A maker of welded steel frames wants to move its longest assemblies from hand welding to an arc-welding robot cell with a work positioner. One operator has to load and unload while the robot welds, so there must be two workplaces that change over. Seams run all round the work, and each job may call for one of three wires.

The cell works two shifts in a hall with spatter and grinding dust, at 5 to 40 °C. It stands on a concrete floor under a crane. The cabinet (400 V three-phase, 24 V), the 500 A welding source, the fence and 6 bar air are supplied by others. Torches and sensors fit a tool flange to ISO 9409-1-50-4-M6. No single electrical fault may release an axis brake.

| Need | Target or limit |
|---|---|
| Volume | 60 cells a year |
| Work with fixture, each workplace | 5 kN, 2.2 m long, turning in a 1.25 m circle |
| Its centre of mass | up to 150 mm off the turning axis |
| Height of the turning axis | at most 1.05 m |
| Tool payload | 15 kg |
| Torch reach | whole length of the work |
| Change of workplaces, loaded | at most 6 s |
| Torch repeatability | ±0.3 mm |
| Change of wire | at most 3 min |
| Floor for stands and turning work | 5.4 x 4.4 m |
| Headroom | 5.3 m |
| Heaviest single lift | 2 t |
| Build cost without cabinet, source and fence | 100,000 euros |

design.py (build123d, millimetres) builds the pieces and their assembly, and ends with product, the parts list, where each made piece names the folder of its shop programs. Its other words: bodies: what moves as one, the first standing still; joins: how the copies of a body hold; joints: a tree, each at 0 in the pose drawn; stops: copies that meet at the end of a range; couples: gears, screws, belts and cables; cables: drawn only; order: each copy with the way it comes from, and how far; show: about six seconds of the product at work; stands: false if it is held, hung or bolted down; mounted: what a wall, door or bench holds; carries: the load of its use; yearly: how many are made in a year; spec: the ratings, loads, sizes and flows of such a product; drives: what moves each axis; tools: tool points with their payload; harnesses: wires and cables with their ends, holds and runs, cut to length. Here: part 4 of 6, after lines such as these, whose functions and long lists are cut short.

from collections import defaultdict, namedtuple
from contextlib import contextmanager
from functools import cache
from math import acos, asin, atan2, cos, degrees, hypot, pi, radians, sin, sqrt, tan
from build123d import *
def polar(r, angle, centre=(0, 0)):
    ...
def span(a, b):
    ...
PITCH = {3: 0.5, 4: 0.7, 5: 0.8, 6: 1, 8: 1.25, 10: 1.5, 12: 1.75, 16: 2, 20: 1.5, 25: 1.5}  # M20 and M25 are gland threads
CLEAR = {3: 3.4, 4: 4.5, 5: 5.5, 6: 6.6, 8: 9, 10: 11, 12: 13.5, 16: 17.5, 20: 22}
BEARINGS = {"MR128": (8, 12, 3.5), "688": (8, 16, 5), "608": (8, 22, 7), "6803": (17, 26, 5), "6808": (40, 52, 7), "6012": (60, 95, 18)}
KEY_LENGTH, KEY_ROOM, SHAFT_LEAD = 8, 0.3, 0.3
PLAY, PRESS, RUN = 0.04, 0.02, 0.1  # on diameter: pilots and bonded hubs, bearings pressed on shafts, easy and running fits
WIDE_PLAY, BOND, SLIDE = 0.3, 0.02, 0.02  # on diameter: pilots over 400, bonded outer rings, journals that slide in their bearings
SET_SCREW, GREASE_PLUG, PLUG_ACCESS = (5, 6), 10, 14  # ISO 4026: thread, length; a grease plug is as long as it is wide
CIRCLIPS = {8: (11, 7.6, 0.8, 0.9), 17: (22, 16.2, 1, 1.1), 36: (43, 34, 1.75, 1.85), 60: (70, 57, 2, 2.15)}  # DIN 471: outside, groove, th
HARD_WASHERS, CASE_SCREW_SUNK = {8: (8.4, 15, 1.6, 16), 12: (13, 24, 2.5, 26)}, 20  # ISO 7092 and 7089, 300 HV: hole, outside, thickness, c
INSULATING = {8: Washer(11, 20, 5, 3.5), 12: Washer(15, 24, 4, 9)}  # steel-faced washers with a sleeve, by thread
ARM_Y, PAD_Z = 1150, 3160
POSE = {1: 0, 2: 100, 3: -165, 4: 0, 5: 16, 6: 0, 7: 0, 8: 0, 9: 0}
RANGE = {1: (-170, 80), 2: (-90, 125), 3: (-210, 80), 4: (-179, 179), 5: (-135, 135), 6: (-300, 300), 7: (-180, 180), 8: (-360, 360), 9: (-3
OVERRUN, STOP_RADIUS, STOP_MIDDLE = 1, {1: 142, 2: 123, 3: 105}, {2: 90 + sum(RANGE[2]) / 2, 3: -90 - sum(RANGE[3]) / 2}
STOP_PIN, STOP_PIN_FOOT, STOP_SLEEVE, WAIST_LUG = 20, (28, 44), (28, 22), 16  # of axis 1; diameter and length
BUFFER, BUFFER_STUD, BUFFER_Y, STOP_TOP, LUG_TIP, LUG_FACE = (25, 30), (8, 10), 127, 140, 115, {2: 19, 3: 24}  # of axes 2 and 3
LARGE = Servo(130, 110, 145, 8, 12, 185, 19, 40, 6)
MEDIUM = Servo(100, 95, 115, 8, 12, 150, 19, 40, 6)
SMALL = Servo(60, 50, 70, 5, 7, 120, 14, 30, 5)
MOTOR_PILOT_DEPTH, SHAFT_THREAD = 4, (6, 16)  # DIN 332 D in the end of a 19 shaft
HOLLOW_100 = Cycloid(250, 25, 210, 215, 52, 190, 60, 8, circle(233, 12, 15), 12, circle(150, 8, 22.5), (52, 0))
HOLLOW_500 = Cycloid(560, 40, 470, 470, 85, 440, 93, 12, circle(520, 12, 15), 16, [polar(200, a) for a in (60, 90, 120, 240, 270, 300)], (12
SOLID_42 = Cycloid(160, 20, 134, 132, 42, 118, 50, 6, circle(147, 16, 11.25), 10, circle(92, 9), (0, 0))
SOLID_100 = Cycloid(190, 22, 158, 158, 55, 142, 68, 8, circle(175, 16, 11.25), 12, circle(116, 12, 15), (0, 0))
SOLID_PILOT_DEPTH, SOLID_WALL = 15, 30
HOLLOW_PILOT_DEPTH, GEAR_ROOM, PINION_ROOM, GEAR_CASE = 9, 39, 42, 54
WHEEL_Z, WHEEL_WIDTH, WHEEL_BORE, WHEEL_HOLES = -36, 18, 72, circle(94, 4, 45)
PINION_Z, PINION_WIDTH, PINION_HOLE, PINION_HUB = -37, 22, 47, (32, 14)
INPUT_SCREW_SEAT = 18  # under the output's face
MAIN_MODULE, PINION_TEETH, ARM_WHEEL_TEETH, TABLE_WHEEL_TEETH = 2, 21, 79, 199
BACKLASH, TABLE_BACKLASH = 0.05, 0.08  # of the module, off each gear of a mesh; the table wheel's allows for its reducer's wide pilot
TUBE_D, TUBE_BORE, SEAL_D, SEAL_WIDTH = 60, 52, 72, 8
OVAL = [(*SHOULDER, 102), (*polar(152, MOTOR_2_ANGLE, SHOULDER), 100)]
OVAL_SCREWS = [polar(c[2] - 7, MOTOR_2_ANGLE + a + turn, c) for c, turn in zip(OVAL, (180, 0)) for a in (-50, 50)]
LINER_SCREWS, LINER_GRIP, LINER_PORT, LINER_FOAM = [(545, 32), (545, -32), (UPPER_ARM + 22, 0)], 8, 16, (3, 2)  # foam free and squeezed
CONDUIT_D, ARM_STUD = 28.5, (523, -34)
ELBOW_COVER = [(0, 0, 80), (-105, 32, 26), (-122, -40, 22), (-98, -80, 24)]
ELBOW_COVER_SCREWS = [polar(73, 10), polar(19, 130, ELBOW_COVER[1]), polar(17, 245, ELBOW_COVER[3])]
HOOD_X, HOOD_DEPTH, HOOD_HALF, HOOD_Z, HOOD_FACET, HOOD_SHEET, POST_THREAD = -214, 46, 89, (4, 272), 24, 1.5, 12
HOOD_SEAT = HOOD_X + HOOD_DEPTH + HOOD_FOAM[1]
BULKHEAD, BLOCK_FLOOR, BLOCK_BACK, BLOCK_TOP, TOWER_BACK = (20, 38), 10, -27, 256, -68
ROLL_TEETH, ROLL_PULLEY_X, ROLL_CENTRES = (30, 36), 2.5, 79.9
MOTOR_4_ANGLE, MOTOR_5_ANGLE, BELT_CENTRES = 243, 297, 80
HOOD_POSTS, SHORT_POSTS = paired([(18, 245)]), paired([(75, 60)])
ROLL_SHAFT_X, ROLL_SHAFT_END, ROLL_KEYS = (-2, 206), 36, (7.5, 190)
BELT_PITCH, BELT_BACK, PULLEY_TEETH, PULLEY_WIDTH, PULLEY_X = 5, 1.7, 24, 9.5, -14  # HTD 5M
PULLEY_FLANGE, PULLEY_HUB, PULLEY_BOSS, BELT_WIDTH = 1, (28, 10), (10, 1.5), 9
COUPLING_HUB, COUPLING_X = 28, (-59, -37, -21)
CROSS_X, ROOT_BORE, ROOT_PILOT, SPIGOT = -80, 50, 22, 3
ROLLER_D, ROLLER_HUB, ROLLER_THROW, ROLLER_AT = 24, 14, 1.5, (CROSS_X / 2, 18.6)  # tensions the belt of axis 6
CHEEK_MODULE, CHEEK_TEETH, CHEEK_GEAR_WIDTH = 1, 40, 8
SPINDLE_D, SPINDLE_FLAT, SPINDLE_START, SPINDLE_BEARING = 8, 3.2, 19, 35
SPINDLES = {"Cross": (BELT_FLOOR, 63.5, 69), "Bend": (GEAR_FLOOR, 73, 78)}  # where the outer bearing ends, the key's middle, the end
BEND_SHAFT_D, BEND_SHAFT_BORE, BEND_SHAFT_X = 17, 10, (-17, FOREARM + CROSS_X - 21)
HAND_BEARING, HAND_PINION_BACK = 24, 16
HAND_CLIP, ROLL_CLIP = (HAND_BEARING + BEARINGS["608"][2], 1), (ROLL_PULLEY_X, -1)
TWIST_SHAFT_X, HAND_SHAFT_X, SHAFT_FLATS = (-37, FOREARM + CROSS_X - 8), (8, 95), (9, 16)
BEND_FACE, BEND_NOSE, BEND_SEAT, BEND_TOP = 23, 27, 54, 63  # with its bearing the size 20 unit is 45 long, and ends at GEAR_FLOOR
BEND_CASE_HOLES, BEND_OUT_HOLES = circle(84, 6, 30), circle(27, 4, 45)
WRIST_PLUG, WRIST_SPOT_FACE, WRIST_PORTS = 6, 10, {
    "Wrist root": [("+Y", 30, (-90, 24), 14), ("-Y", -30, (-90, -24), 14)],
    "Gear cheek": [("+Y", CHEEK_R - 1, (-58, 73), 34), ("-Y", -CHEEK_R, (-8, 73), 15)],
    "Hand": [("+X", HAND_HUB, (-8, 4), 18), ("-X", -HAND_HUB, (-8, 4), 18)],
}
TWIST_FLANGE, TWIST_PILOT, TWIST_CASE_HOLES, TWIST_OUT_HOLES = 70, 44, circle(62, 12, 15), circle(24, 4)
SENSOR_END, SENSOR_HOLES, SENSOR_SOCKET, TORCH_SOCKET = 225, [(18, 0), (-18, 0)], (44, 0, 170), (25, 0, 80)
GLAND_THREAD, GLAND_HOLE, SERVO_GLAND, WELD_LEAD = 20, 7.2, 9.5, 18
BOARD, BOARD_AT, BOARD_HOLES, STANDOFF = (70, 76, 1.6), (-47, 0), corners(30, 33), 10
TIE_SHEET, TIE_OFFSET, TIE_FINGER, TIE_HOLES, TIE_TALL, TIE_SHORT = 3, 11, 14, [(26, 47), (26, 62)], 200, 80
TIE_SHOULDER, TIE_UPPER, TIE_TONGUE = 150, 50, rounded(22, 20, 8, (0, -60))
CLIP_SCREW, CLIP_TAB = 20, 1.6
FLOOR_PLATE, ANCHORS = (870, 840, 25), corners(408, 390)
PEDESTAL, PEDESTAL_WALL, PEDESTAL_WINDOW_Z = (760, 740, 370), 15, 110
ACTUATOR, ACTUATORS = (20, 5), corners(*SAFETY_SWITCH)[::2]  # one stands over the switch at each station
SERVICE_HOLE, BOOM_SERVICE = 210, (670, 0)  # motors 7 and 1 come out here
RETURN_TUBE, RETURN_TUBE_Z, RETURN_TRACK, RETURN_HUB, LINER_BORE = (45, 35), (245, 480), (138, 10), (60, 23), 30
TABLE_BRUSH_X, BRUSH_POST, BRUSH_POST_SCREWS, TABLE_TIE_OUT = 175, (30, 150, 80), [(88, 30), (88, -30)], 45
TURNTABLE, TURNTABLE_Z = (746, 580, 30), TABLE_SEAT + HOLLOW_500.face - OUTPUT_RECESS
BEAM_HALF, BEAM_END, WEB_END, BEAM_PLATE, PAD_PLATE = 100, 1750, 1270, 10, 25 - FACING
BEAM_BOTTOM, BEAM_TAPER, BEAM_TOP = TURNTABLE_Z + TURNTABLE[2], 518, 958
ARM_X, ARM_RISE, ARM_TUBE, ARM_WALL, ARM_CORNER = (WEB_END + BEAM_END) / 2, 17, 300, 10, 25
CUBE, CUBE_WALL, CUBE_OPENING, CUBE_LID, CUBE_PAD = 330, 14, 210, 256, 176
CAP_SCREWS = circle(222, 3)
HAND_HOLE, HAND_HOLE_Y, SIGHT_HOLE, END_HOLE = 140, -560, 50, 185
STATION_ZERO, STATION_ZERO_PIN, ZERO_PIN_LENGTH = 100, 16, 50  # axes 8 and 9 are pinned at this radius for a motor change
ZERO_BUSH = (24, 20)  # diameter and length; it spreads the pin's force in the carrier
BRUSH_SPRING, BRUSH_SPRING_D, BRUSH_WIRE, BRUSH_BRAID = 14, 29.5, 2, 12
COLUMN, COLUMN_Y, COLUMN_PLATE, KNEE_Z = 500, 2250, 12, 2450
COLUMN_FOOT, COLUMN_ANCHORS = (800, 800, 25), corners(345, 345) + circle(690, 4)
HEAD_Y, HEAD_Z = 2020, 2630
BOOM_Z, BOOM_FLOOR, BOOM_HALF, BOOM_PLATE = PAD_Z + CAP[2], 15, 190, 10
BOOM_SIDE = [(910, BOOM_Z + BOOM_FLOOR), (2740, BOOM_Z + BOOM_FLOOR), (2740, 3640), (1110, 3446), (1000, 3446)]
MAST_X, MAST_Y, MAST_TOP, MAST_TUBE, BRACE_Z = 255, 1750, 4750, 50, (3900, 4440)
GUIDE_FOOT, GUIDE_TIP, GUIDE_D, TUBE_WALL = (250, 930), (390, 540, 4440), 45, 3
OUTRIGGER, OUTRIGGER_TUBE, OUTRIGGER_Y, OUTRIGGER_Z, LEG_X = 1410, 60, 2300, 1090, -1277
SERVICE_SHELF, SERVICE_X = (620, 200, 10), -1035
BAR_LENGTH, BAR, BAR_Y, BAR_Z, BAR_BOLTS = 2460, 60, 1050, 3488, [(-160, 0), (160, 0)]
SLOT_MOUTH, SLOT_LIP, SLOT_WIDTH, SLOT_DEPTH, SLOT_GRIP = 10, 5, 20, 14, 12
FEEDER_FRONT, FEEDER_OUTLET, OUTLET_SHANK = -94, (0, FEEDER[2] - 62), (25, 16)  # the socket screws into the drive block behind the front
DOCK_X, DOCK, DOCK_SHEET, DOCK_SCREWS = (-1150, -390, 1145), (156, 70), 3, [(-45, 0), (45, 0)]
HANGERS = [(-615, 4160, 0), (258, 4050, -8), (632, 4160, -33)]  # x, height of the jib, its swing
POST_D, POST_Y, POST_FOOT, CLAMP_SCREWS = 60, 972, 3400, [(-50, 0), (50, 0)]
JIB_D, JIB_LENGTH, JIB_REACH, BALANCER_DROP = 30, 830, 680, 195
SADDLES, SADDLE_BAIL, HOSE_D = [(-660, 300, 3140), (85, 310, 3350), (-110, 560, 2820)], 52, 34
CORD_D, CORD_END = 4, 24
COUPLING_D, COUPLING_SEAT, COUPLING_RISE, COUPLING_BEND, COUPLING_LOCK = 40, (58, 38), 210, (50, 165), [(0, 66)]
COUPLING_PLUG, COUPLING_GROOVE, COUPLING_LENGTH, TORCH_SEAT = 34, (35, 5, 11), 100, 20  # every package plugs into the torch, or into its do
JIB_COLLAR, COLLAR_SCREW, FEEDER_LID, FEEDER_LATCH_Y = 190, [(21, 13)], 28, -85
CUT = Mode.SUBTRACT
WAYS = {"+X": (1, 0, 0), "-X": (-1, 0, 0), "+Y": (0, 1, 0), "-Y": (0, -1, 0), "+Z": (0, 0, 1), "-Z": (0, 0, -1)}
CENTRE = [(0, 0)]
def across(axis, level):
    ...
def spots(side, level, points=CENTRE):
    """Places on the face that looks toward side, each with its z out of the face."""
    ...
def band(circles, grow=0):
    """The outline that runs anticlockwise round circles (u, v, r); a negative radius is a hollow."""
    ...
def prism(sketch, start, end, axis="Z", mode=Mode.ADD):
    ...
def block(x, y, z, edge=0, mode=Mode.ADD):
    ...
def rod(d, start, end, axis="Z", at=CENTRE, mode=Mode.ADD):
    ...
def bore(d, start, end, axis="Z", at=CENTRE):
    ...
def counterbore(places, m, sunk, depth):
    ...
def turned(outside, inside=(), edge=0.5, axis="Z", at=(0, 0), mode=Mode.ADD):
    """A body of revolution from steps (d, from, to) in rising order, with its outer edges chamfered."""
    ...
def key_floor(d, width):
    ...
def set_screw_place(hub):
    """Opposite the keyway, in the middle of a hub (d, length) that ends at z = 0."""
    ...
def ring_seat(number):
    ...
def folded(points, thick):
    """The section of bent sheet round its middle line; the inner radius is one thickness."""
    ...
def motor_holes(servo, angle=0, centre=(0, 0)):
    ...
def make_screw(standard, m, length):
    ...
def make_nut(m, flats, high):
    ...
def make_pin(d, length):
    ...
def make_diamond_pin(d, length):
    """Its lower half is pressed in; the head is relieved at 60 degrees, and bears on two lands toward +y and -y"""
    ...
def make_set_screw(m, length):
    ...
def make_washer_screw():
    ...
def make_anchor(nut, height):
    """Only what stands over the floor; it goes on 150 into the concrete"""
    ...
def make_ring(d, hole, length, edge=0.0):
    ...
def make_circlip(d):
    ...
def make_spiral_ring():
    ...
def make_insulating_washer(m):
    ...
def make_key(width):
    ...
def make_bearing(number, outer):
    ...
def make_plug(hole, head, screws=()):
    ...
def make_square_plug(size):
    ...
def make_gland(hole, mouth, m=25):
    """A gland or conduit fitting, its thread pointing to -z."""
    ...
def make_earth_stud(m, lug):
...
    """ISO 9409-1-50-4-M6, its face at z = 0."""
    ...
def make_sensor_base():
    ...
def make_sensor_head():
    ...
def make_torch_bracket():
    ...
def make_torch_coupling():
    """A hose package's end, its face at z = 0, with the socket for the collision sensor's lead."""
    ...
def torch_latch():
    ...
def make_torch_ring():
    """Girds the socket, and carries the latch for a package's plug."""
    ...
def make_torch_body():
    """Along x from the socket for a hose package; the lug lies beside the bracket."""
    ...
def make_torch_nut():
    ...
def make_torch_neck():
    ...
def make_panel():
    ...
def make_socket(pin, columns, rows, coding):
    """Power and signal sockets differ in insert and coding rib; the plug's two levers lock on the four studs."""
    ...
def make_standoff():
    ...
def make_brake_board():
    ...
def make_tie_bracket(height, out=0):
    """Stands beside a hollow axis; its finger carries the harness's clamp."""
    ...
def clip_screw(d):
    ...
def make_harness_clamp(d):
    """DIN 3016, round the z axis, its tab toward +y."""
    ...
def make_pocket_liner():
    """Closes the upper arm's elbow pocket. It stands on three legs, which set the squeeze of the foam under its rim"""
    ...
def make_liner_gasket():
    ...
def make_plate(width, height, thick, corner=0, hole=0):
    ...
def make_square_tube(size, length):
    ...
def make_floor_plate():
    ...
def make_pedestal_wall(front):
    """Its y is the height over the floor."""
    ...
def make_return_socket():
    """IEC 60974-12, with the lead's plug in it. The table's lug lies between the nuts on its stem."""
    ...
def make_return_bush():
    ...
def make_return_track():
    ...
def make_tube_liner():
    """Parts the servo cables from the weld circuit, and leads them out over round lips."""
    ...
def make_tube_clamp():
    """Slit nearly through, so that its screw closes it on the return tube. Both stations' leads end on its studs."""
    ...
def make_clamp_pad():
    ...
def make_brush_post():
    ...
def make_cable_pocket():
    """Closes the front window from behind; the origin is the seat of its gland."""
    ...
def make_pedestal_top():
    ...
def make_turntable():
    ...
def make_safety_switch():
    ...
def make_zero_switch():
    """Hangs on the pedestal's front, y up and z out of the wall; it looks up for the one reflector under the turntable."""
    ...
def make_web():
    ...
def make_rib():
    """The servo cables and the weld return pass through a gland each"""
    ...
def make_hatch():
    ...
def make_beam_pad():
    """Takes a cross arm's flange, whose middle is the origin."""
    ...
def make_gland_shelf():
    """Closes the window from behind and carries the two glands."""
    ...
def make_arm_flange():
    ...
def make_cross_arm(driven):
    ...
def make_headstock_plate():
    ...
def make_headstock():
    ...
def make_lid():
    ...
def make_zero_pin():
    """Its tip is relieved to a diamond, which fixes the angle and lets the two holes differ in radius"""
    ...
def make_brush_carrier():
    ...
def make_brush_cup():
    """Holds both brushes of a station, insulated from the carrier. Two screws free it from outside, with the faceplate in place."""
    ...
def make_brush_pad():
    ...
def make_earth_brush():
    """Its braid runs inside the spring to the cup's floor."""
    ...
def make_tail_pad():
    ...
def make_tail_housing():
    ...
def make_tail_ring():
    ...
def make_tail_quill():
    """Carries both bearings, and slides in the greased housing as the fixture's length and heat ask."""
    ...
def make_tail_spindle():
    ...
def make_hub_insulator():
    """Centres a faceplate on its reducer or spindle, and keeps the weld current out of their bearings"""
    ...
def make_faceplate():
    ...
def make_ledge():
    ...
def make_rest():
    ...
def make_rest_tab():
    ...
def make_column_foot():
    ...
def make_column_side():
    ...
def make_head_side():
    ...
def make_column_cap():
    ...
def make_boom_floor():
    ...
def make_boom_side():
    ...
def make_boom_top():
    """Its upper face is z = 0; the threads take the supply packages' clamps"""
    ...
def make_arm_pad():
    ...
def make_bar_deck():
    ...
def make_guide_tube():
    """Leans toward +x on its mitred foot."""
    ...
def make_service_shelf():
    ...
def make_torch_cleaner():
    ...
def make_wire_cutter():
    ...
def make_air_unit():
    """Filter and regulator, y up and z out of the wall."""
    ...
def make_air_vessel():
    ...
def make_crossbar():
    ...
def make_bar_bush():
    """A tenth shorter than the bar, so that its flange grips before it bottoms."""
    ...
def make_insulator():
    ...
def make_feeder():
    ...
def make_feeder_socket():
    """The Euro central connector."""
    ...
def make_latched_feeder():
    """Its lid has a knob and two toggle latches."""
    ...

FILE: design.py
def make_dock_frame():
    """A channel whose cheeks rise as two prongs; y up, z out of the crossbar."""
    mid, (width, depth) = DOCK_SHEET / 2, DOCK
    with BuildPart() as frame:
        prism(folded([(mid - width / 2, depth), (mid - width / 2, mid), (width / 2 - mid, mid), (width / 2 - mid, depth)], DOCK_SHEET), -105, 200, "Y")
        block((-width, width), (95, 200), (0, 25), mode=CUT)
        bore(CLEAR[8], 0, DOCK_SHEET, at=DOCK_SCREWS)
    return frame.part


def make_dock_coupling():
    with BuildPart() as coupling:
        block((-62, 62), (-14, 92), (DOCK_SHEET, DOCK[1]), 4)
        block((-32, 32), (74, 92), (DOCK_SHEET, DOCK[1]), mode=CUT)
        block((-24, 24), (30, 56), (40, DOCK[1]), mode=CUT)
        bore(COUPLING_D, COUPLING_SEAT[0], 92, "Y", [(0, COUPLING_SEAT[1])])
        bore(10, COUPLING_SEAT[1], DOCK[1], at=COUPLING_LOCK)
        counterbore(spots("+Z", DOCK[1], DOCK_SCREWS), 8, DOCK[1] - SLOT_GRIP, DOCK[1])
    return coupling.part


def coupling_path():
    with BuildLine(Plane.YZ) as path:
        Line(polar(COUPLING_LENGTH, 0, COUPLING_SEAT), top := polar(COUPLING_RISE, 0, COUPLING_SEAT))
        CenterArc(polar(COUPLING_BEND[0], 90, top), COUPLING_BEND[0], -90, COUPLING_BEND[1])
    return path.wire()


def make_hose_coupling():
    """A parked package's plug and bend guard."""
    path = coupling_path()
    with BuildPart() as coupling:
        with BuildSketch(Plane(path @ 0, z_dir=(0, 1, 0))):
            Circle(COUPLING_D / 2)
        sweep(path=path)
        add(spots("+Y", COUPLING_SEAT[0], [(0, COUPLING_SEAT[1])])[0] * make_torch_coupling())
    return coupling.part


def make_plug_latch():
    """Its pin drops into the groove of a package's plug, in the torch or in a dock"""
    with BuildPart() as latch:
        turned([(6 - RUN, COUPLING_SEAT[1] + COUPLING_GROOVE[0] / 2 - DOCK[1], -11), (10, -11, 0), (14, 0, 6), (8, 6, 10), (20, 10, 22)], edge=0.8)
    return latch.part


def make_dock_valve_box():
    with BuildPart() as box:
        block((-71, 71), (-105, -14), (DOCK_SHEET, DOCK[1] + 4), 4)
        rod(12, DOCK[1], DOCK[1] + 8, at=[(-30, -60), (30, -60)])
    return box.part


def clamp_ears(heights):
    """The slit lugs and screws of a tube clamp, toward -y."""
    block((-16, 16), (-62, -POST_D / 2 - 2), (heights[0] - 18, heights[-1] + 18), 4)
    block((-1, 1), (-62, -POST_D / 2 - 6), (heights[0] - 18, heights[-1] + 18), mode=CUT)
    rod(16, -24, 24, "X", [(-49, z) for z in heights])


def make_flange_clamp():
    back = BAR_Y - BAR / 2 - POST_Y
    with BuildPart() as clamp:
        block((-40, 40), (-40, back - 2), (-60, 82), 10)
        block((-64, 64), (back - SLOT_GRIP, back), (-34, 34), 3)
        clamp_ears((-30, 52))
        bore(POST_D, -60, 82)
        bore(CLEAR[8], back - SLOT_GRIP, back, "Y", CLAMP_SCREWS)
    return clamp.part


def make_tee_clamp():
    """Caps a hanger post and holds its jib along y at z = 0."""
    with BuildPart() as clamp:
        block((-44, 44), (-42, 42), (-145, -20), 10)
        block((-30, 30), (-60, 60), (-28, 30), 8)
        clamp_ears((-120, -60))
        rod(16, 28, 40, at=[(0, -35), (0, 35)])
        bore(POST_D, -145, -35)
        bore(JIB_D, -60, 60, "Y")
    return clamp.part


def make_jib_collar():
    with BuildPart() as collar:
        turned([(62, 0, 26)], [(JIB_D, 0, 26)], 1.5)
        block((-1, 1), (0, 31), (0, 26), mode=CUT)
        counterbore(spots("-X", -31, COLLAR_SCREW), 6, 23, 31)
        bore(6, 0, 31, "X", COLLAR_SCREW)
    return collar.part


def make_balancer_hanger():
    with BuildPart() as hanger:
        turned([(56, -22, 22)], [(JIB_D, -22, 22)], 3, "Y")
        block((-9, 9), (-14, 14), (20, 48), 3)
        turned([(12, 81 - BALANCER_DROP, 95 - BALANCER_DROP), (20, 95 - BALANCER_DROP, -24)])
    return hanger.part


def make_balancer():
    with BuildPart() as balancer:
        prism(band([(0, 0, 72), (0, 75, 22)]), -34, 34, "X")
        fillet(balancer.faces().filter_by(Plane.YZ).edges(), 18)
        split(bisect_by=Plane.XY.offset(95), keep=Keep.BOTTOM)
        rod(46, -42, 42, "X")
        rod(20, -96, -66)
        bore(12, 77, 95)
    return balancer.part


def make_saddle():
    """An arched trough along x under a hose whose middle is the origin, with a bail for the cord."""
    with BuildPart() as saddle:
        with BuildSketch(Plane.YZ) as section:
            Circle(HOSE_D / 2 + 7)
            Circle(HOSE_D / 2 + 1, mode=CUT)
            split(bisect_by=Plane.XZ.offset(-8))
        arch = Axis((0, 0, -220), (0, 1, 0))
        revolve(section.sketch.rotate(arch, -18), arch, 36)
        turned([(HOSE_D + 22, -10, 10)], [(HOSE_D + 4, -10, 10)], 1, "X")
        block((-8, 8), (-5, 5), (HOSE_D / 2 + 6, SADDLE_BAIL), 2)
        bore(CORD_D + 0.2, CORD_END, SADDLE_BAIL)
    return saddle.part


# ======== Parts list
PIECES, SHAPES = {}, {}
STEEL, IRON, CAST_ALU, ALU, GEAR_STEEL = "mild steel S235", "cast iron", "aluminium A356", "aluminium 6061-T6", "alloy steel 42CrMo4"
ORANGE, WHITE, DARK, BRIGHT, BLACK, LAMINATE = "#e0481f paint", "#d9dedd paint", "#26282e paint", "aluminium", "#1b1c20 plastic", "#5a3a22 plastic"
GREY = "#85888c plastic"


def made(name, material, finish, make, *sizes):
    PIECES[name], SHAPES[name] = {"folder": name.lower().replace(" ", "_"), "material": material, "finish": finish}, (make, sizes)


def bought(name, sold_as, finish, make, *sizes, **more):
    PIECES[name], SHAPES[name] = {"bought": sold_as, "finish": finish, **more}, (make, sizes)


def threads(m, places, depth, male=False):
    return [{"male": male, "d": m, "pitch": PITCH[m], "from": p.position, "to": (p * Pos(0, 0, -depth)).position} for p in places]


@cache
def shape(name):
    make, sizes = SHAPES[name]
    return make(*sizes)


BEAM_INSIDE, END_INSIDE, COLUMN_INSIDE, BOOM_INSIDE = 2 * (BEAM_HALF - BEAM_PLATE), 2 * (BEAM_HALF - PAD_PLATE), COLUMN - 2 * COLUMN_PLATE, 2 * (BOOM_HALF - BOOM_PLATE)
CHORD_ENDS = (TURNTABLE[0] / 2, BEAM_BOTTOM), (WEB_END, BEAM_TAPER)
KNEE_ENDS = (HEAD_Y, HEAD_Z), (COLUMN_Y, KNEE_Z)
BRACE_ENDS = (-MAST_X, BRACE_Z[0]), (MAST_X, BRACE_Z[1])

made("Floor plate", STEEL, DARK, make_floor_plate)
made("Pedestal front", STEEL, DARK, make_pedestal_wall, True)
made("Pedestal back", STEEL, DARK, make_pedestal_wall, False)
made("Pedestal side", STEEL, DARK, make_plate, PEDESTAL[1] - 2 * PEDESTAL_WALL, PEDESTAL[2] - FLOOR_PLATE[2], PEDESTAL_WALL, 0, SERVICE_HOLE)
made("Cable pocket", STEEL, DARK, make_cable_pocket)
made("Pedestal top", STEEL, DARK, make_pedestal_top)
made("Table gear case", ALU, BRIGHT, make_table_gear_case)
made("Table wheel", GEAR_STEEL, "steel", make_wheel, TABLE_WHEEL_TEETH, TABLE_BACKLASH)
made("Table cable tube", "steel C45", "steel", make_cable_tube, HOLLOW_500)
made("Pinion", "case-hardening steel 16MnCr5", "steel", make_pinion, MAIN_MODULE, PINION_TEETH, PINION_WIDTH, PINION_HUB, LARGE)
made("Return tube", "copper", "copper", make_ring, *RETURN_TUBE, RETURN_TUBE_Z[1] - RETURN_TUBE_Z[0])
made("Return track", "brass C360", "brass", make_return_track)
made("Tube liner", "PA12", BLACK, make_tube_liner)
made("Tube clamp", "brass C360", "brass", make_tube_clamp)
made("Clamp pad", "phenolic laminate", LAMINATE, make_clamp_pad)
made("Brush post", ALU, BRIGHT, make_brush_post)
made("Turntable", STEEL, WHITE, make_turntable)
made("Web", STEEL, WHITE, make_web)
made("Rib", STEEL, WHITE, make_rib)
made("Top chord", STEEL, WHITE, make_plate, 2 * WEB_END, BEAM_INSIDE, BEAM_PLATE)
made("Bottom chord", STEEL, WHITE, make_plate, span(*CHORD_ENDS) - 2, BEAM_INSIDE, BEAM_PLATE)
made("End chord", STEEL, WHITE, make_plate, BEAM_END - WEB_END - BEAM_PLATE, END_INSIDE, BEAM_PLATE)
made("Beam end", STEEL, WHITE, make_plate, END_INSIDE, BEAM_TOP - BEAM_TAPER, BEAM_PLATE)
made("Beam pad", STEEL, WHITE, make_beam_pad)
made("Gland shelf", STEEL, DARK, make_gland_shelf)
made("Hatch", STEEL, WHITE, make_hatch)
made("Arm flange", STEEL, WHITE, make_arm_flange)
made("Drive arm", STEEL, WHITE, make_cross_arm, True)
made("Tail arm", STEEL, WHITE, make_cross_arm, False)
made("Tail arm end", STEEL, WHITE, make_plate, ARM_TUBE, ARM_TUBE, 6, ARM_CORNER, END_HOLE)

made("Headstock plate", STEEL, WHITE, make_headstock_plate)
made("Headstock", CAST_ALU, BRIGHT, make_headstock)
made("Headstock lid", "aluminium 5052-H32", BRIGHT, make_lid)
made("Brush carrier", ALU, BRIGHT, make_brush_carrier)
made("Zero bush", GEAR_STEEL, "steel", make_ring, ZERO_BUSH[0] + PRESS, STATION_ZERO_PIN, ZERO_BUSH[1], 0.5)
made("Brush cup", "brass C360", DARK, make_brush_cup)
made("Brush pad", "phenolic laminate", LAMINATE, make_brush_pad)
made("Hub insulator", "phenolic laminate", LAMINATE, make_hub_insulator)
made("Brush spring", "spring steel", "steel", make_ring, BRUSH_SPRING_D, BRUSH_SPRING_D - 2 * BRUSH_WIRE, BRUSH_SPRING)
made("Tail housing", ALU, BRIGHT, make_tail_housing)
made("Tail pad", STEEL, WHITE, make_tail_pad)
made("Tail quill", "steel C45", "steel", make_tail_quill)
made("Tail ring", STEEL, "zinc steel", make_tail_ring)
made("Tail spindle", "steel C45", "steel", make_tail_spindle)
made("Faceplate", STEEL, "steel", make_faceplate)
made("Fixture ledge", STEEL, "steel", make_ledge)
made("Fixture rest", STEEL, "zinc steel", make_rest)
made("Fixture tab", STEEL, "zinc steel", make_rest_tab)
made("Column foot", STEEL, DARK, make_column_foot)
made("Column side", STEEL, DARK, make_column_side)
made("Column face", STEEL, DARK, make_plate, COLUMN_INSIDE, KNEE_Z - COLUMN_FOOT[2], COLUMN_PLATE)
made("Head side", STEEL, DARK, make_head_side)
made("Knee plate", STEEL, DARK, make_plate, span(*KNEE_ENDS), COLUMN_INSIDE, COLUMN_PLATE)
made("Head front", STEEL, DARK, make_plate, COLUMN_INSIDE, PAD_Z - HEAD_Z - 10, COLUMN_PLATE)
made("Head back", STEEL, DARK, make_plate, COLUMN_INSIDE, PAD_Z - KNEE_Z, COLUMN_PLATE)
made("Column cap", STEEL, DARK, make_column_cap)
made("Boom floor", STEEL, DARK, make_boom_floor)
made("Boom side", STEEL, DARK, make_boom_side)
made("Boom top", STEEL, DARK, make_boom_top)
made("Boom nose", STEEL, DARK, make_plate, span(BOOM_SIDE[4], BOOM_SIDE[0]) - 8, BOOM_INSIDE, BOOM_PLATE)
made("Boom back", STEEL, DARK, make_plate, span(*BOOM_SIDE[1:3]) - 12, BOOM_INSIDE, BOOM_PLATE)
made("Arm pad", STEEL, DARK, make_arm_pad)
made("Bar deck", STEEL, DARK, make_bar_deck)
made("Mast post", STEEL, DARK, make_square_tube, MAST_TUBE, MAST_TOP - BOOM_Z - BOOM_FLOOR)
made("Mast brace", STEEL, DARK, make_plate, span(*BRACE_ENDS), MAST_TUBE, 6)
made("Guide tube", STEEL, DARK, make_guide_tube)
made("Outrigger", STEEL, DARK, make_square_tube, OUTRIGGER_TUBE, OUTRIGGER)
made("Outrigger leg", STEEL, DARK, make_square_tube, OUTRIGGER_TUBE, OUTRIGGER_Z - OUTRIGGER_TUBE / 2 - SERVICE_SHELF[2])
made("Leg foot", STEEL, DARK, make_plate, 160, 160, SERVICE_SHELF[2], 10, 20)
made("Service shelf", STEEL, DARK, make_service_shelf)
made("Crossbar", "aluminium 6063-T6", BRIGHT, make_crossbar)
made("Bar bush", "steel C45", "zinc steel", make_bar_bush)
made("Insulator", "acetal (POM)", BLACK, make_insulator)
made("Dock frame", STEEL, DARK, make_dock_frame)
made("Hanger post", STEEL, DARK, make_ring, POST_D, POST_D - 2 * TUBE_WALL, HANGERS[0][1] - 35 - POST_FOOT)
made("Short hanger post", STEEL, DARK, make_ring, POST_D, POST_D - 2 * TUBE_WALL, HANGERS[1][1] - 35 - POST_FOOT)
made("Jib", STEEL, "#4a5450 paint", make_ring, JIB_D, JIB_D - 2 * TUBE_WALL, JIB_LENGTH)
made("Foot", IRON, DARK, make_foot)
made("Waist ring", ALU, BRIGHT, make_waist_ring)
made("Carousel", IRON, ORANGE, make_carousel)
made("Arm wheel", GEAR_STEEL, "steel", make_wheel, ARM_WHEEL_TEETH)
made("Arm cable tube", "steel C45", "steel", make_cable_tube, HOLLOW_100)
made("Upper arm", CAST_ALU, ORANGE, make_upper_arm)
made("Shoulder thrust ring", "structural steel S355", "zinc steel", make_shoulder_thrust_ring)
made("Elbow thrust ring", "structural steel S355", "zinc steel", make_thrust_ring, SOLID_42)
made("Waist stop", GEAR_STEEL, "steel", make_stop_pin)
made("Shoulder stop", "structural steel S355", "blackened steel", make_shoulder_stop)
made("Elbow stop", "steel C45", "blackened steel", make_elbow_stop)
made("Elbow housing", CAST_ALU, ORANGE, make_elbow)
made("Forearm", CAST_ALU, ORANGE, make_forearm)
made("Carousel cover", "PA12", BLACK, make_joint_cover, OVAL, OVAL_SCREWS, 110)
made("Elbow cover", "PA12", BLACK, make_joint_cover, ELBOW_COVER, ELBOW_COVER_SCREWS, 96)
made("Side cover", "steel DC01", DARK, make_side_cover, False)
made("Side gasket", "rubber NBR", "black rubber", make_side_cover, True)
made("Elbow plate", "steel DC01", DARK, make_elbow_plate)
made("Shoulder dome", "PA12", GREY, make_shoulder_dome)
made("Motor hood", "steel DC01", DARK, make_hood)
made("Hood back", "steel DC01", DARK, make_hood_back)
made("Hood gasket", "foam", "black rubber", make_hood_gasket)
made("Hood post", "steel C45", "zinc steel", make_hood_post, BLOCK_BACK)
made("Short hood post", "steel C45", "zinc steel", make_hood_post, HOOD_SEAT)
made("Motor block", ALU, BRIGHT, make_motor_block)
made("Motor slide", STEEL, "blackened steel", make_motor_slide)
made("Roll shaft", GEAR_STEEL, "steel", make_roll_shaft)
made("Bend shaft", GEAR_STEEL, "steel", make_bend_shaft)
made("Twist shaft", "hardened shaft steel", "steel", make_flatted_shaft, TWIST_SHAFT_X, SHAFT_FLATS[::-1])
made("Hand shaft", "hardened shaft steel", "steel", make_flatted_shaft, HAND_SHAFT_X, SHAFT_FLATS, HAND_CLIP)
made("Hand sleeve", ALU, BRIGHT, make_hand_sleeve)
made("Pinion spacer", "steel C45", "steel", make_ring, 12, SPINDLE_D + RUN, HAND_BEARING - HAND_PINION_BACK)  # faced to suit the mesh
SPACERS = {"Cross": "Bearing spacer", "Bend": "Long bearing spacer"}
for kind, (floor, *sizes) in SPINDLES.items():
    made(f"{kind} spindle", GEAR_STEEL, "steel", make_cross_spindle, *sizes)
    made(SPACERS[kind], "brass C360", "brass", make_ring, 15.9, 13.5, floor - SPINDLE_BEARING - 2 * BEARINGS["688"][2])
made("Cheek gear", GEAR_STEEL, "steel", make_gear, CHEEK_MODULE, CHEEK_TEETH, CHEEK_GEAR_WIDTH, SPINDLE_D, 2)
made("Idler gear", GEAR_STEEL, "steel", make_gear, CHEEK_MODULE, CHEEK_TEETH, CHEEK_GEAR_WIDTH, ring_seat("688"))
made("Wrist root", ALU, BRIGHT, make_wrist_root)
made("Gear cheek", ALU, BRIGHT, make_cheek, True)
made("Belt cheek", ALU, BRIGHT, make_cheek, False)
made("Cheek cover", "aluminium 5052-H32", BRIGHT, make_cheek_cover, False)
made("Cheek gasket", "rubber NBR", "black rubber", make_cheek_cover, True)
made("Trunnion", "steel C45", "steel", make_trunnion)
made("Hand", ALU, BRIGHT, make_hand)
made("Tool flange", "steel C45", "steel", make_tool_flange)
made("Torch bracket", ALU, BRIGHT, make_torch_bracket)
made("Connector panel", STEEL, "zinc steel", make_panel)
made("Brake board", "FR4", "green plastic", make_brake_board)
made("Tall tie bracket", STEEL, "zinc steel", make_tie_bracket, TIE_TALL)
made("Table tie bracket", STEEL, "zinc steel", make_tie_bracket, TIE_TALL, TABLE_TIE_OUT)
made("Short tie bracket", STEEL, "zinc steel", make_tie_bracket, TIE_SHORT)
made("Pocket liner", "PA12", GREY, make_pocket_liner)
made("Liner gasket", "foam", "black rubber", make_liner_gasket)
made("Shoulder tie bracket", STEEL, "zinc steel", make_tie_bracket, TIE_SHOULDER)
made("Upper arm tie bracket", STEEL, "zinc steel", make_tie_bracket, TIE_UPPER)
PIECES["Hood post"]["threads"] = PIECES["Short hood post"]["threads"] = threads(8, spots("+Z", 0), POST_THREAD, True)
PIECES["Motor block"]["threads"] = threads(8, spots("-Z", BLOCK_BACK, HOOD_POSTS), 14)

MOTOR_NAMES = {LARGE: "Large", MEDIUM: "Medium", SMALL: "Small"}
for servo, rating, grams in ((LARGE, "2.5 kW 8 N m 6 A", 9000), (MEDIUM, "1.3 kW 4 N m 3.2 A", 4800), (SMALL, "0.5 kW 1.3 N m 1.5 A", 1700)):
    seal = "" if servo is SMALL else "shaft seal, "
    for part, make, finish, share in (("stator", make_stator, DARK, 0.55), ("rotor", make_rotor, "steel", 0.25), ("brake", make_brake, DARK, 0.15), ("encoder", make_encoder, BLACK, 0.05)):
        bought(f"{MOTOR_NAMES[servo]} motor {part}", f"AC servo motor, {servo.flange} flange, 400 V {rating}, with 24 V brake, {seal}absolute encoder and thermal protector", finish, make, servo, material="steel", grams=round(grams * share))
    if servo is not SMALL:
        PIECES[f"{MOTOR_NAMES[servo]} motor rotor"]["threads"] = threads(SHAFT_THREAD[0], spots("+Z", servo.reach), SHAFT_THREAD[1])


def cycloid(name, r, sold_as, grams, turned_round=False):
    """Case and output; turned round, the screws of both go in from the motor's side."""
    bought(f"{name} reducer case", sold_as, "blackened steel", make_cycloid_case, r, turned_round, material="steel", grams=round(grams * 0.4),
           threads=threads(r.case_screw, spots("-Z", 0, r.case_holes * turned_round), r.thick))
    bought(f"{name} reducer output", sold_as, "steel", make_cycloid_output, r, turned_round, material="steel", grams=round(grams * 0.55),
           threads=threads(r.out_screw, spots("+Z", r.face, r.out_holes * (not turned_round)), 2 * r.out_screw) + threads(GREASE_PLUG, spots("+Z", r.face, [r.port]), GREASE_PLUG))


ARM_RATIO, TABLE_RATIO, ELBOW_RATIO, STATION_RATIO, WAVE_RATIO = 36.75, 37.34, 126, 161, 50
RV_100C, RV_500C = f"hollow cycloidal reducer RV-100C, {ARM_RATIO}:1, 980 N m", f"hollow cycloidal reducer RV-500C, {TABLE_RATIO}:1, 4900 N m"
RV_42N, RV_100N = f"cycloidal reducer RV-42N, {ELBOW_RATIO}:1, 412 N m", f"cycloidal reducer RV-100N, {STATION_RATIO}:1, 1000 N m"
cycloid("Waist", HOLLOW_100, RV_100C, 19500, True)
cycloid("Shoulder", HOLLOW_100, RV_100C, 19500)
cycloid("Table", HOLLOW_500, RV_500C, 154000)
cycloid("Elbow", SOLID_42, RV_42N, 6300)
cycloid("Station", SOLID_100, RV_100N, 13900)
for name, r, sold_as in (("Arm", HOLLOW_100, RV_100C), ("Table", HOLLOW_500, RV_500C)):
    bought(f"{name} centre gear", sold_as, "steel", make_centre_gear, r, material="steel", grams=25 * r.face, threads=threads(6, spots("-Z", WHEEL_Z + WHEEL_WIDTH, WHEEL_HOLES), 9))
for name, r, sold_as in (("Elbow", SOLID_42, RV_42N), ("Station", SOLID_100, RV_100N)):
    bought(f"{name} input gear", sold_as, "steel", make_input_gear, r, material="steel", grams=4 * r.face)
for name, sold_as, grams, makes in (("Roll", "hollow strain wave reducer size 32, 50:1, 99 N m", 4500, (make_roll_case, make_roll_output, make_roll_wave)),
                                    ("Bend", "high-torque strain wave reducer size 20, 50:1, 33 N m", 980, (make_bend_case, make_bend_output, make_bend_wave)),
                                    ("Twist", "flat strain wave reducer size 20, 50:1, 17 N m", 520, (make_twist_case, make_twist_output, make_twist_wave))):
    for part, make, share in zip(("reducer case", "reducer output", "wave generator"), makes, (0.45, 0.4, 0.15)):
        bought(f"{name} {part}", sold_as, "steel", make, material="steel", grams=round(grams * share))
PIECES["Bend reducer output"]["threads"] = threads(6, spots("-Z", BEND_FACE, BEND_OUT_HOLES), 12)
PIECES["Twist reducer output"]["threads"] = threads(4, spots("+Z", 23, TWIST_OUT_HOLES), 9)
for number in BEARINGS:
    sold_as = f"sealed ball bearing {number}, " + " x ".join(map(str, BEARINGS[number]))
    bought(f"Bearing {number} inner ring", sold_as, "steel", make_bearing, number, False, material="steel")
    bought(f"Bearing {number} outer ring", sold_as, "steel", make_bearing, number, True, material="steel")
bought("Bend bevel pinion", "hardened mitre gear m1.5 z30, bore 17", "steel", make_bevel, 1.5, 30, 8, 28, 31, 21, True, material="steel")
bought("Bend bevel gear", "hardened mitre gear m1.5 z30, bore 8", "steel", make_bevel, 1.5, 30, 8, 20, 31, SPINDLE_START, material="steel")
bought("Twist bevel pinion", "hardened mitre gear m1 z20, short hub", "steel", make_bevel, 1, 20, 4, 15, HAND_PINION_BACK, 0, material="steel")
bought("Twist bevel gear", "hardened mitre gear m1 z20, long hub", "steel", make_bevel, 1, 20, 4, 15, 31, SPINDLE_START, material="steel")
bought("Bend shim", "shim pack 17 x 21, chosen to suit the mesh", "steel", make_ring, 21, BEND_SHAFT_D + RUN, 1, material="steel")
bought("Twist shim", "shim pack 8 x 10, chosen to suit the mesh", "steel", make_ring, 10, SPINDLE_D + RUN, 1.5, material="steel")
for name, teeth, hole, key, hub in (("Motor", PULLEY_TEETH, SMALL.shaft, SMALL.key, PULLEY_HUB), ("Shaft", PULLEY_TEETH, BEND_SHAFT_D, 4, None), ("Cheek", PULLEY_TEETH, SPINDLE_D, 2, None),
                                    ("Roll motor", ROLL_TEETH[0], SMALL.shaft, SMALL.key, PULLEY_HUB), ("Roll shaft", ROLL_TEETH[1], ROLL_SHAFT_END, 4, None)):
    bought(f"{name} pulley", f"toothed pulley HTD 5M z{teeth} with one flange, bore {hole}", BRIGHT, make_pulley, teeth, hole, key, hub, material="aluminium")
    if hub:
        PIECES[f"{name} pulley"]["threads"] = threads(SET_SCREW[0], set_screw_place(hub), (hub[0] - hole) / 2)
bought("Roll belt", "toothed belt HTD 325-5M-9", "black rubber", make_belt, ROLL_CENTRES, ROLL_TEETH[::-1], material="rubber")
bought("Bend belt", "toothed belt HTD 280-5M-9", "black rubber", make_belt, BELT_CENTRES, material="rubber")
bought("Twist belt", "toothed belt HTD 285-5M-9", "black rubber", make_belt, -CROSS_X, (PULLEY_TEETH, PULLEY_TEETH), polar(-CROSS_X, 0, ROLLER_AT), material="rubber")
for part, make in (("hub", make_tension_hub), ("roller", make_tension_roller)):
    bought(f"Tension {part}", f"ball-bearing belt tension roller {ROLLER_D} on an eccentric", "steel", make, material="steel")
for name, hole in (("Motor", SMALL.shaft), ("Shaft", SPINDLE_D)):
    bought(f"{name} coupling hub", "backlash-free jaw coupling 14 to 8", BRIGHT, make_coupling_hub, name == "Motor", material="aluminium",
           threads=threads(SET_SCREW[0], coupling_screw(name == "Motor"), (COUPLING_HUB - hole) / 2))
bought("Steady bush", "oil-filled sintered bush 8 x 10 x 10", "bronze", make_ring, BEND_SHAFT_BORE - PLAY, SPINDLE_D + BOND, 10, material="sintered bronze")
bought("Set screw", "ISO4026 M{}x{}".format(*SET_SCREW), "blackened steel", make_set_screw, *SET_SCREW)
bought("Washer screw", "button screw M3x5 with captive washer 10", "blackened steel", make_washer_screw, material="steel", threads=threads(3, spots("+Z", 0), 5, True))
for name, m in (("Grease plug", GREASE_PLUG), ("Wrist grease plug", WRIST_PLUG)):
    bought(name, f"screw plug M{m} with hexagon socket and thread seal", "zinc steel", make_set_screw, m, m, material="steel", threads=threads(m, spots("+Z", 0), m, True))
for d, (_, _, thick, _) in CIRCLIPS.items():
    bought(f"Circlip {d}", f"circlip DIN 471 {d} x {thick}", "blackened steel", make_circlip, d, material="spring steel", flexible=True)
bought("Spiral ring", f"two-turn spiral retaining ring without lugs, for the DIN 471 groove of a {BEND_SHAFT_D} shaft", "blackened steel", make_spiral_ring,
       material="spring steel", flexible=True)
for m, (hole, d, thick, _) in HARD_WASHERS.items():
    bought(f"Hard washer {m}", f"hardened washer {hole} x {d} x {thick}, 300 HV", "steel", make_ring, d, hole, thick, material="steel")
for m in INSULATING:
    bought(f"Insulating washer {m}", f"steel-faced glass-epoxy insulating washer with sleeve for M{m}", "#8a9468 plastic", make_insulating_washer, m, material="FR4")
bought("Buffer sleeve", f"polyurethane buffer sleeve {STOP_SLEEVE[0]} x {STOP_PIN} x {STOP_SLEEVE[1]}, 92 Shore A", "black rubber", make_ring, STOP_SLEEVE[0], STOP_PIN - WIDE_PLAY,
       STOP_SLEEVE[1], material="TPU")
bought("Buffer", "polyurethane stop buffer {} x {} on a steel plate with M{} stud, 92 Shore A".format(*BUFFER, BUFFER_STUD[0]), "black rubber", make_buffer, material="TPU", grams=30,
       threads=threads(BUFFER_STUD[0], spots("+Z", 0), BUFFER_STUD[1], True))
bought("Zero pin", f"hardened locating pin {STATION_ZERO_PIN} with diamond tip and handle", BLACK, make_zero_pin, material="steel", grams=190)
bought("Earth brush", "copper-graphite earthing brush 250 A with braid", "copper", make_earth_brush, material="copper")
for width in (2, 4):
    bought(f"Key {width}", f"parallel key DIN 6885 A {width}x{width}x{KEY_LENGTH}", "steel", make_key, width, material="steel")
bought("Lip seal", "shaft seal DIN 3760 60x72x8", "black rubber", make_ring, SEAL_D + RUN, TUBE_D - PLAY, SEAL_WIDTH, 0.8, material="rubber NBR")
for name, hole, head in (("Hand hole cap", HAND_HOLE, 152), ("Sight hole cap", SIGHT_HOLE, 62), ("Tail cap", END_HOLE, 198),
                         ("Service cap", SERVICE_HOLE, 226), ("Tube cap", GUIDE_D - 2 * TUBE_WALL, GUIDE_D), ("Post cap", POST_D - 2 * TUBE_WALL, POST_D),
                         ("Jib cap", JIB_D - 2 * TUBE_WALL, JIB_D), ("Grease cap", LINER_PORT, LINER_PORT + 6)):
    bought(name, f"push-in blanking plug for a {hole} hole", BLACK, make_plug, hole, head, material="rubber EPDM")
bought("Headstock cap", f"push-in blanking plug for a {CUBE_OPENING} hole, with three screw lugs", BLACK, make_plug, CUBE_OPENING, 218, CAP_SCREWS, material="rubber EPDM")
bought("Outrigger cap", f"push-in plug for square tube {OUTRIGGER_TUBE}", BLACK, make_square_plug, OUTRIGGER_TUBE, material="rubber EPDM")
for name, hole, m in (("Cable", GLAND_HOLE, GLAND_THREAD), ("Servo", SERVO_GLAND, 25), ("Weld", WELD_LEAD, 25)):
    bought(f"{name} gland", f"cable gland M{m} x 1.5 for {hole} mm", "chrome", make_gland, hole, hole, m, material="brass", threads=threads(m, spots("+Z", 0), 8, True))
bought("Conduit fitting", "conduit fitting NW23, M25 x 1.5", BLACK, make_gland, 20, CONDUIT_D, material="PA6", threads=threads(25, spots("+Z", 0), 8, True))
bought("Lock nut", "gland lock nut M25 x 1.5", "brass", make_nut, 25, 30, 4, material="brass", threads=threads(25, spots("+Z", 4), 4))
bought("Slot nut", "T-slot nut M8, slot 10", "zinc steel", make_slot_nut, material="steel", threads=threads(8, spots("+Z", -SLOT_LIP), SLOT_DEPTH - SLOT_LIP - 0.5))
bought("Floor anchor", "wedge anchor for concrete, 20 mm, with its nut", "zinc steel", make_anchor, 18, 95, material="steel")
bought("Pedestal anchor", "wedge anchor for concrete, 20 mm, with a long nut", "blackened steel", make_anchor, 60, 115, material="steel")
bought("Nut M5", "ISO4032 M5", "zinc steel", make_nut, 5, 8, 4.7)
bought("Standoff", "hexagon spacer M3 x 10, male and female", "brass", make_standoff, material="brass", threads=threads(3, spots("+Z", 0), 4, True) + threads(3, spots("+Z", STANDOFF), 8))
bought("Panel socket", "coded, latching heavy-duty panel socket, 24 contacts 16 A 500 V, with header adapter", "#8c9094 paint", make_socket, 2.5, 4, 6, 9, material="aluminium", grams=160)
bought("Signal socket", "coded, latching heavy-duty panel socket, 48 contacts 10 A 250 V, with header adapter", "#8c9094 paint", make_socket, 1.6, 6, 8, -9, material="aluminium", grams=160)
bought("Earth stud", "earthing stud M6 with nut", "brass", make_earth_stud, 6, 1.5, material="brass", threads=threads(6, spots("+Z", 0), 10, True))
bought("Brush stud", "terminal stud M10 with nut", "brass", make_earth_stud, 10, 5, material="brass", threads=threads(10, spots("+Z", 0), 14, True))
RETURN_UNIT = "insulated welding cable panel socket and plug 500 A, M12 stem"
bought("Weld return socket", RETURN_UNIT, "brass", make_return_socket, material="brass")

bought("Weld return bush", RETURN_UNIT, BLACK, make_return_bush, material="PA6-GF30", threads=threads(25, spots("+Z", 0), PEDESTAL_WALL + 1, True))
bought("Safety switch", "transponder safety switch 24 V, 10 mm range, two outputs that tell two actuators apart", "#e0b020 plastic", make_safety_switch, material="PBT-GF30", grams=80)
bought("Switch actuator", "transponder for the safety switch, each with its own code", "#e0b020 plastic", make_ring, ACTUATOR[0] - RUN, 0, ACTUATOR[1], material="PBT-GF30", grams=8)
bought("Zero reflector", "round retro-reflector 20", "#c0281e plastic", make_ring, ACTUATOR[0] - RUN, 0, ACTUATOR[1], material="acrylic")
bought("Zero switch", "polarised retro-reflective optical switch 24 V, 100 mm range", "#a4a8ac paint", make_zero_switch, material="zinc", grams=450)
bought("Collision sensor base", "torch collision sensor 24 V", BRIGHT, make_sensor_base, material="aluminium", grams=400)
bought("Collision sensor head", "torch collision sensor 24 V", BLACK, make_sensor_head, material="aluminium", grams=450, threads=threads(6, spots("+Z", SENSOR_END, SENSOR_HOLES), 14))
for part, finish, make, grams in (("body", BLACK, make_torch_body, 700), ("ring", "#a01c28 plastic", make_torch_ring, 50), ("nut", "copper", make_torch_nut, 250), ("neck", "blackened steel", make_torch_neck, 350)):
    bought(f"Torch {part}", "water-cooled MIG/MAG robot torch 500 A, 22 degree neck, with quick coupling", finish, make, material="brass", grams=grams)
for part, finish, make, grams in (("case", DARK, make_feeder, 11000), ("socket", "chrome", make_feeder_socket, 300), ("latched case", DARK, make_latched_feeder, 11000)):
    bought(f"Feeder {part}", "four-roll wire feeder 42 V", finish, make, material="steel", grams=grams,
           threads=threads(OUTLET_SHANK[0], spots("-Y", FEEDER_FRONT, [FEEDER_OUTLET]), OUTLET_SHANK[1], part == "socket"))
bought("Dock coupling", "parking dock for a hose package", "#a8907a paint", make_dock_coupling, material="aluminium", grams=1400, threads=threads(10, spots("+Z", DOCK[1], COUPLING_LOCK), 12))
bought("Dock valve box", "parking dock for a hose package", BLACK, make_dock_valve_box, material="aluminium", grams=900)
bought("Hose coupling", "hose package's quick-coupling plug 500 A, with bend guard", BLACK, make_hose_coupling, material="PA6", grams=500)
bought("Torch coupling", "hose package's quick-coupling plug 500 A", BLACK, make_torch_coupling, material="PA6", grams=150)
PIECES["Torch ring"]["threads"] = threads(10, [torch_latch()], 8)
bought("Plug latch", "spring-loaded index plunger M10, pin 6, with pull knob", BLACK, make_plug_latch, material="steel", grams=25, threads=threads(10, spots("+Z", 0), 11, True))
bought("Jib collar", f"slit clamp collar for a {JIB_D} tube", BLACK, make_jib_collar, material="aluminium", threads=threads(6, spots("-X", 1, COLLAR_SCREW), 14))
bought("Flange clamp", "flanged tube clamp 60", BRIGHT, make_flange_clamp, material="aluminium", grams=1100)
bought("Tee clamp", "tee tube clamp 60 to 30", BRIGHT, make_tee_clamp, material="aluminium", grams=1300)
bought("Balancer hanger", "tube clamp 30 with M12 stem", BLACK, make_balancer_hanger, material="aluminium", grams=300, threads=threads(12, spots("+Z", 95 - BALANCER_DROP), 14, True))
bought("Balancer", "spring balancer 3 to 5 kg", "#d8dad8 plastic", make_balancer, material="aluminium", grams=1600, threads=threads(12, spots("+Z", 95), 18))
bought("Hose saddle", "hose package saddle 36", "#d8a030 plastic", make_saddle, material="PA6", grams=90)
bought("Torch cleaner", "pneumatic torch cleaning station", "#cfd2cf paint", make_torch_cleaner, material="aluminium", grams=16000)
bought("Wire cutter", "pneumatic wire cutter", "#e8eaec paint", make_wire_cutter, material="aluminium", grams=3000)
bought("Air service unit", "filter and pressure regulator G1/2", "copper", make_air_unit, material="aluminium", grams=1800)
bought("Air vessel", "blow-out air vessel 2 l with bracket", DARK, make_air_vessel, material="steel", grams=2600)


# ======== Placing the copies, in the order of assembly
PLACES, BODIES, JOINS, STEPS, JOINTS, COUPLES = defaultdict(list), defaultdict(list, ground=[]), [], [[]], [], []
WHERE, STOPS = {}, []
UP, DOWN = (0, 0, 1), (0, 0, -1)
CELL = Location()
HALF_TURNS = [CELL, Rot(0, 0, 180)]


def on(frame, side, level, point=(0, 0), turn=0):
    return frame * spots(side, level, [point])[0] * Rot(0, 0, turn)


def point(frame, *xyz):
    return [round(v, 3) for v in (frame * Pos(*xyz or (0, 0, 0))).position]


def way(frame, local=UP):
    return [round(v, 6) for v in (frame * Pos(*local)).position - frame.position]


def spanning(axis, a, b):
    """The place of a plate that runs from a to b, seen along the axis, its thickness to the left."""
    plane = across(axis, 0)
    a, b = plane.from_local_coords(a), plane.from_local_coords(b)
    return Plane((a + b) / 2, b - a, plane.z_dir.cross(b - a)).location


def place(name, body, at):
    PLACES[name].append(at)
    copy = f"{name}-{len(PLACES[name])}"
    BODIES[body].append(copy)
    WHERE[copy] = at
    return copy


def put(copies, frame, come=UP, travel=60):
    """A step of the order; come is a way, or a list of moves from the place outward, in the frame."""
    moves = {"path": [way(frame, move) for move in come]} if isinstance(come, list) else {"from": way(frame, come), "travel": travel}
    STEPS[-1].append({"put": copies, **(moves if STEPS[-1] else {})})


def join(how, copy, *others):
    JOINS.extend([copy, other, how] for other in others)


def fit(name, body, at, come=UP, travel=60, **joins):
    copy = place(name, body, at)
    put([copy], at, come, travel)
    for how, others in joins.items():
        join(how, copy, *([others] if isinstance(others, str) else others))
    return copy


def fit_all(name, body, places, come=UP, travel=60, singly=False):
    if singly:
        return [fit(name, body, at, come, travel) for at in places]
    copies = [place(name, body, at) for at in places]
    put(copies, places[0], come, travel)
    return copies


def fit_unit(parts, come=UP, travel=60):
    copies = [place(*part) for part in parts]
    put(copies, parts[0][2], come, travel)
    return copies


@contextmanager
def group(name, frame, come=UP, travel=100):
    STEPS.append([])
    yield
    steps = STEPS.pop()
    first = not STEPS[-1]
    STEPS[-1].append({"group": name, "steps": steps})
    if first:
        STEPS[-1].append({"put": ["@" + name]})
    else:
        put(["@" + name], frame, come, travel)


def screws(m, length, body, frame, side, level, points, standard="ISO4762", out=2, singly=False, then=(), lock=False):
    """Then: the further moves that lead out of a closed room, in the frame."""
    name = {"ISO4762": "Screw", "ISO7380": "Button screw", "ISO4017": "Bolt"}[standard] + f" M{m}x{length}" + (" with thread lock" if lock else "")
    bought(name, f"{standard} M{m}x{length}", "zinc steel" if standard == "ISO4017" else "blackened steel", make_screw, standard, m, length)
    seats = spots(side, level, points)
    come = [(0, 0, length + out), *(way(seats[0].inverse(), move) for move in then)] if then else UP
    return fit_all(name, body, [frame * at for at in seats], come, length + out, singly)


def dowels(d, length, body, frame, side, level, points, into):
    bought(f"Dowel {d}x{length}", f"ISO2338 {d}x{length}", "steel", make_pin, d, length)
    pins = fit_all(f"Dowel {d}x{length}", body, [frame * at for at in spots(side, level, points)], UP, length + 8)
    for pin in pins:
        join("press", pin, into)
    return pins


def diamond_pin(d, length, body, frame, side, level, at, centre, into):
    """Fixes only the angle about the pilot or dowel at centre: its lands lie square to the line between them."""
    name, (here, there) = f"Diamond pin {d}x{length}", spots(side, level, [at, centre])
    x, y, _ = (here.inverse() * there).position
    bought(name, f"hardened and ground dowel pin {d} r6 x {length} with diamond head", "steel", make_diamond_pin, d, length, material="steel")
    fit(name, body, frame * here * Rot(0, 0, degrees(atan2(y, x))), UP, length + 8, press=into)


def pin_pair(d, length, body, frame, side, level, points, into):
    """A diamond pin at the first point, and a round dowel at the second."""
    dowels(d, length, body, frame, side, level, points[1:], into)
    diamond_pin(d, length, body, frame, side, level, *points, into)


def bearing(number, shaft_body, housing_body, at, come=UP, travel=40, shaft=None, housing=None):
    inner, outer = fit_unit([(f"Bearing {number} inner ring", shaft_body, at), (f"Bearing {number} outer ring", housing_body, at)], come, travel)
    for ring, seat_on, how in ((inner, shaft, "press"), (outer, housing, "glue")):
        if seat_on:
            join(how, ring, seat_on)
    return inner, outer


def key(width, d, body, frame, z, shaft):
    fit(f"Key {width}", body, frame * Pos(key_floor(d, width), 0, z), (1, 0, 0), 6, press=shaft)


def circlip(d, body, frame, clip, shaft, come=DOWN, travel=40, name=None):
    face, side = clip
    fit(name or f"Circlip {d}", body, frame * Pos(0, 0, face - CIRCLIPS[d][2] * (side < 0)), come, travel, snap=shaft)


def grease_plug(body, frame, side, level, at):
    fit("Grease plug", body, on(frame, side, level, at), UP, GREASE_PLUG + 2)


def insulated_screws(m, length, body, frame, side, level, points, out=2):
    fit_all(f"Insulating washer {m}", body, [frame * at for at in spots(side, level, points)], UP, 30)
    screws(m, length, body, frame, side, level + INSULATING[m].thick * sum(WAYS[side]), points, out=out)


def case_screws(r, length, drive):
    """Through an aluminium gear case: hardened washers keep the pressure under their heads below 270 MPa."""
    level, m = CASE_SCREW_SUNK - GEAR_CASE, r.case_screw
    fit_all(f"Hard washer {m}", "ground", [drive * Pos(*p, level) for p in r.case_holes], DOWN, 30)
    screws(m, length, "ground", drive, "-Z", level, r.case_holes)


def end_stops(n, lug, buffers, ends=None):
    STOPS.extend({"joint": f"axis {n}", "at": end - POSE[n] + s * OVERRUN, "between": [lug, buffer]} for s, end, buffer in zip((-1, 1), ends or RANGE[n], buffers))


def set_screw(body, frame, hole, d, then=()):
    """Through a hub's hole, which looks toward -x, onto a shaft of that size."""
    put([place("Set screw", body, on(frame, "-X", (PLAY - d) / 2 - SET_SCREW[1], (0, hole[0].position.Z)))], frame, [(-20, 0, 0), *then])


def motor(servo, body, rotor_body, at, rotor_at=None, travel=80):
    parts = [(f"{MOTOR_NAMES[servo]} motor {part}", body, at) for part in ("stator", "brake", "encoder")]
    return fit_unit([*parts, (f"{MOTOR_NAMES[servo]} motor rotor", rotor_body, rotor_at or at)], DOWN, travel)


def motor_screws(servo, body, at, length=25):
    screws(servo.screw, length, body, at, "-Z", -servo.ear, motor_holes(servo))


def geared_motor(n, servo, name, r, body, drive, turn, travel):
    """The motor brings the input gear of a solid reducer along."""
    face, rotor = drive * Pos(0, 0, -SOLID_WALL), f"rotor {n}"
    with group(f"motor {n}", face, DOWN, travel):
        MOTORS[n] = motor(servo, body, rotor, face * Rot(0, 0, turn), face)
        gear = fit(f"{name} input gear", rotor, drive)
        screws(6, 30 if r is SOLID_42 else 50, rotor, drive, "+Z", r.face - INPUT_SCREW_SEAT, CENTRE)
    motor_screws(servo, body, face * Rot(0, 0, turn))
    return gear, face


def hinge(name, parent, body, frame, **more):
    JOINTS.append({"name": name, "type": "hinge", "on": parent, "moves": body, "at": point(frame), "axis": way(frame), **more})


def axis(n, parent, body, frame):
    hinge(f"axis {n}", parent, body, frame, range=[end - POSE[n] for end in RANGE[n]])


def follower(body, parent, frame, drive, ratio, between, **more):
    hinge(body, parent, body, frame)
    COUPLES.append({"follows": body, "drive": drive, **({"ratio": ratio} if ratio else {}), "between": between, **more})


MOTORS, CLAMPS = {}, {}


def harness_clamp(name, bundle, body, face, then=(), length=8):
    """On a face that looks toward -x, the bundle along z."""
    bought(f"Harness clamp {bundle}", f"lined cable clamp DIN 3016, {bundle} mm", "zinc steel", make_harness_clamp, bundle, material="steel")
    CLAMPS[name] = fit(f"Harness clamp {bundle}", body, face * Pos(-bundle / 2 - 2, 0, 0), [(-20, 0, 0), *then])
    screws(5, length, body, face, "-X", -CLIP_TAB, [(clip_screw(bundle), 0)], out=bundle + 5, then=then)


def tie_bracket(name, size, bundle, body, stand, come=UP, travel=30):
    """A bracket with its harness clamp, put together aside."""
    _, (height, *_) = SHAPES[f"{size} tie bracket"]
    with group(f"{name} clamp", stand, come, travel):
        fit(f"{size} tie bracket", body, stand)
        finger = stand * Pos(TIE_OFFSET, 0, height - TIE_FINGER / 2)
        harness_clamp(name, bundle, body, finger, length=10)
        fit("Nut M5", body, on(finger, "+X", TIE_SHEET, (CLIP_SCREW, 0)), UP, 10)


def hollow_reducer(name, size, r, n, parent, body, frame, turned_frame, angle):
    parts = fit_unit([(f"{name} reducer case", parent, frame), (f"{name} reducer output", body, turned_frame), (f"{size} centre gear", f"wheel {n}", frame * Rot(0, 0, angle))])
    fit("Lip seal", body, frame * Pos(0, 0, r.face - SEAL_WIDTH - 2), UP, 20, press=parts[1])
    grease_plug(body, turned_frame, "+Z", r.face, r.port)
    return parts


def centre_wheel(size, n, frame):
    wheel = fit(f"{size} wheel", f"wheel {n}", frame * Pos(0, 0, WHEEL_Z), DOWN)
    screws(6, 16, f"wheel {n}", frame, "-Z", WHEEL_Z + 10, WHEEL_HOLES)
    return wheel


def cable_tube(size, body, frame, housing):
    fit(f"{size} cable tube", body, frame, DOWN, 160, glue=housing)
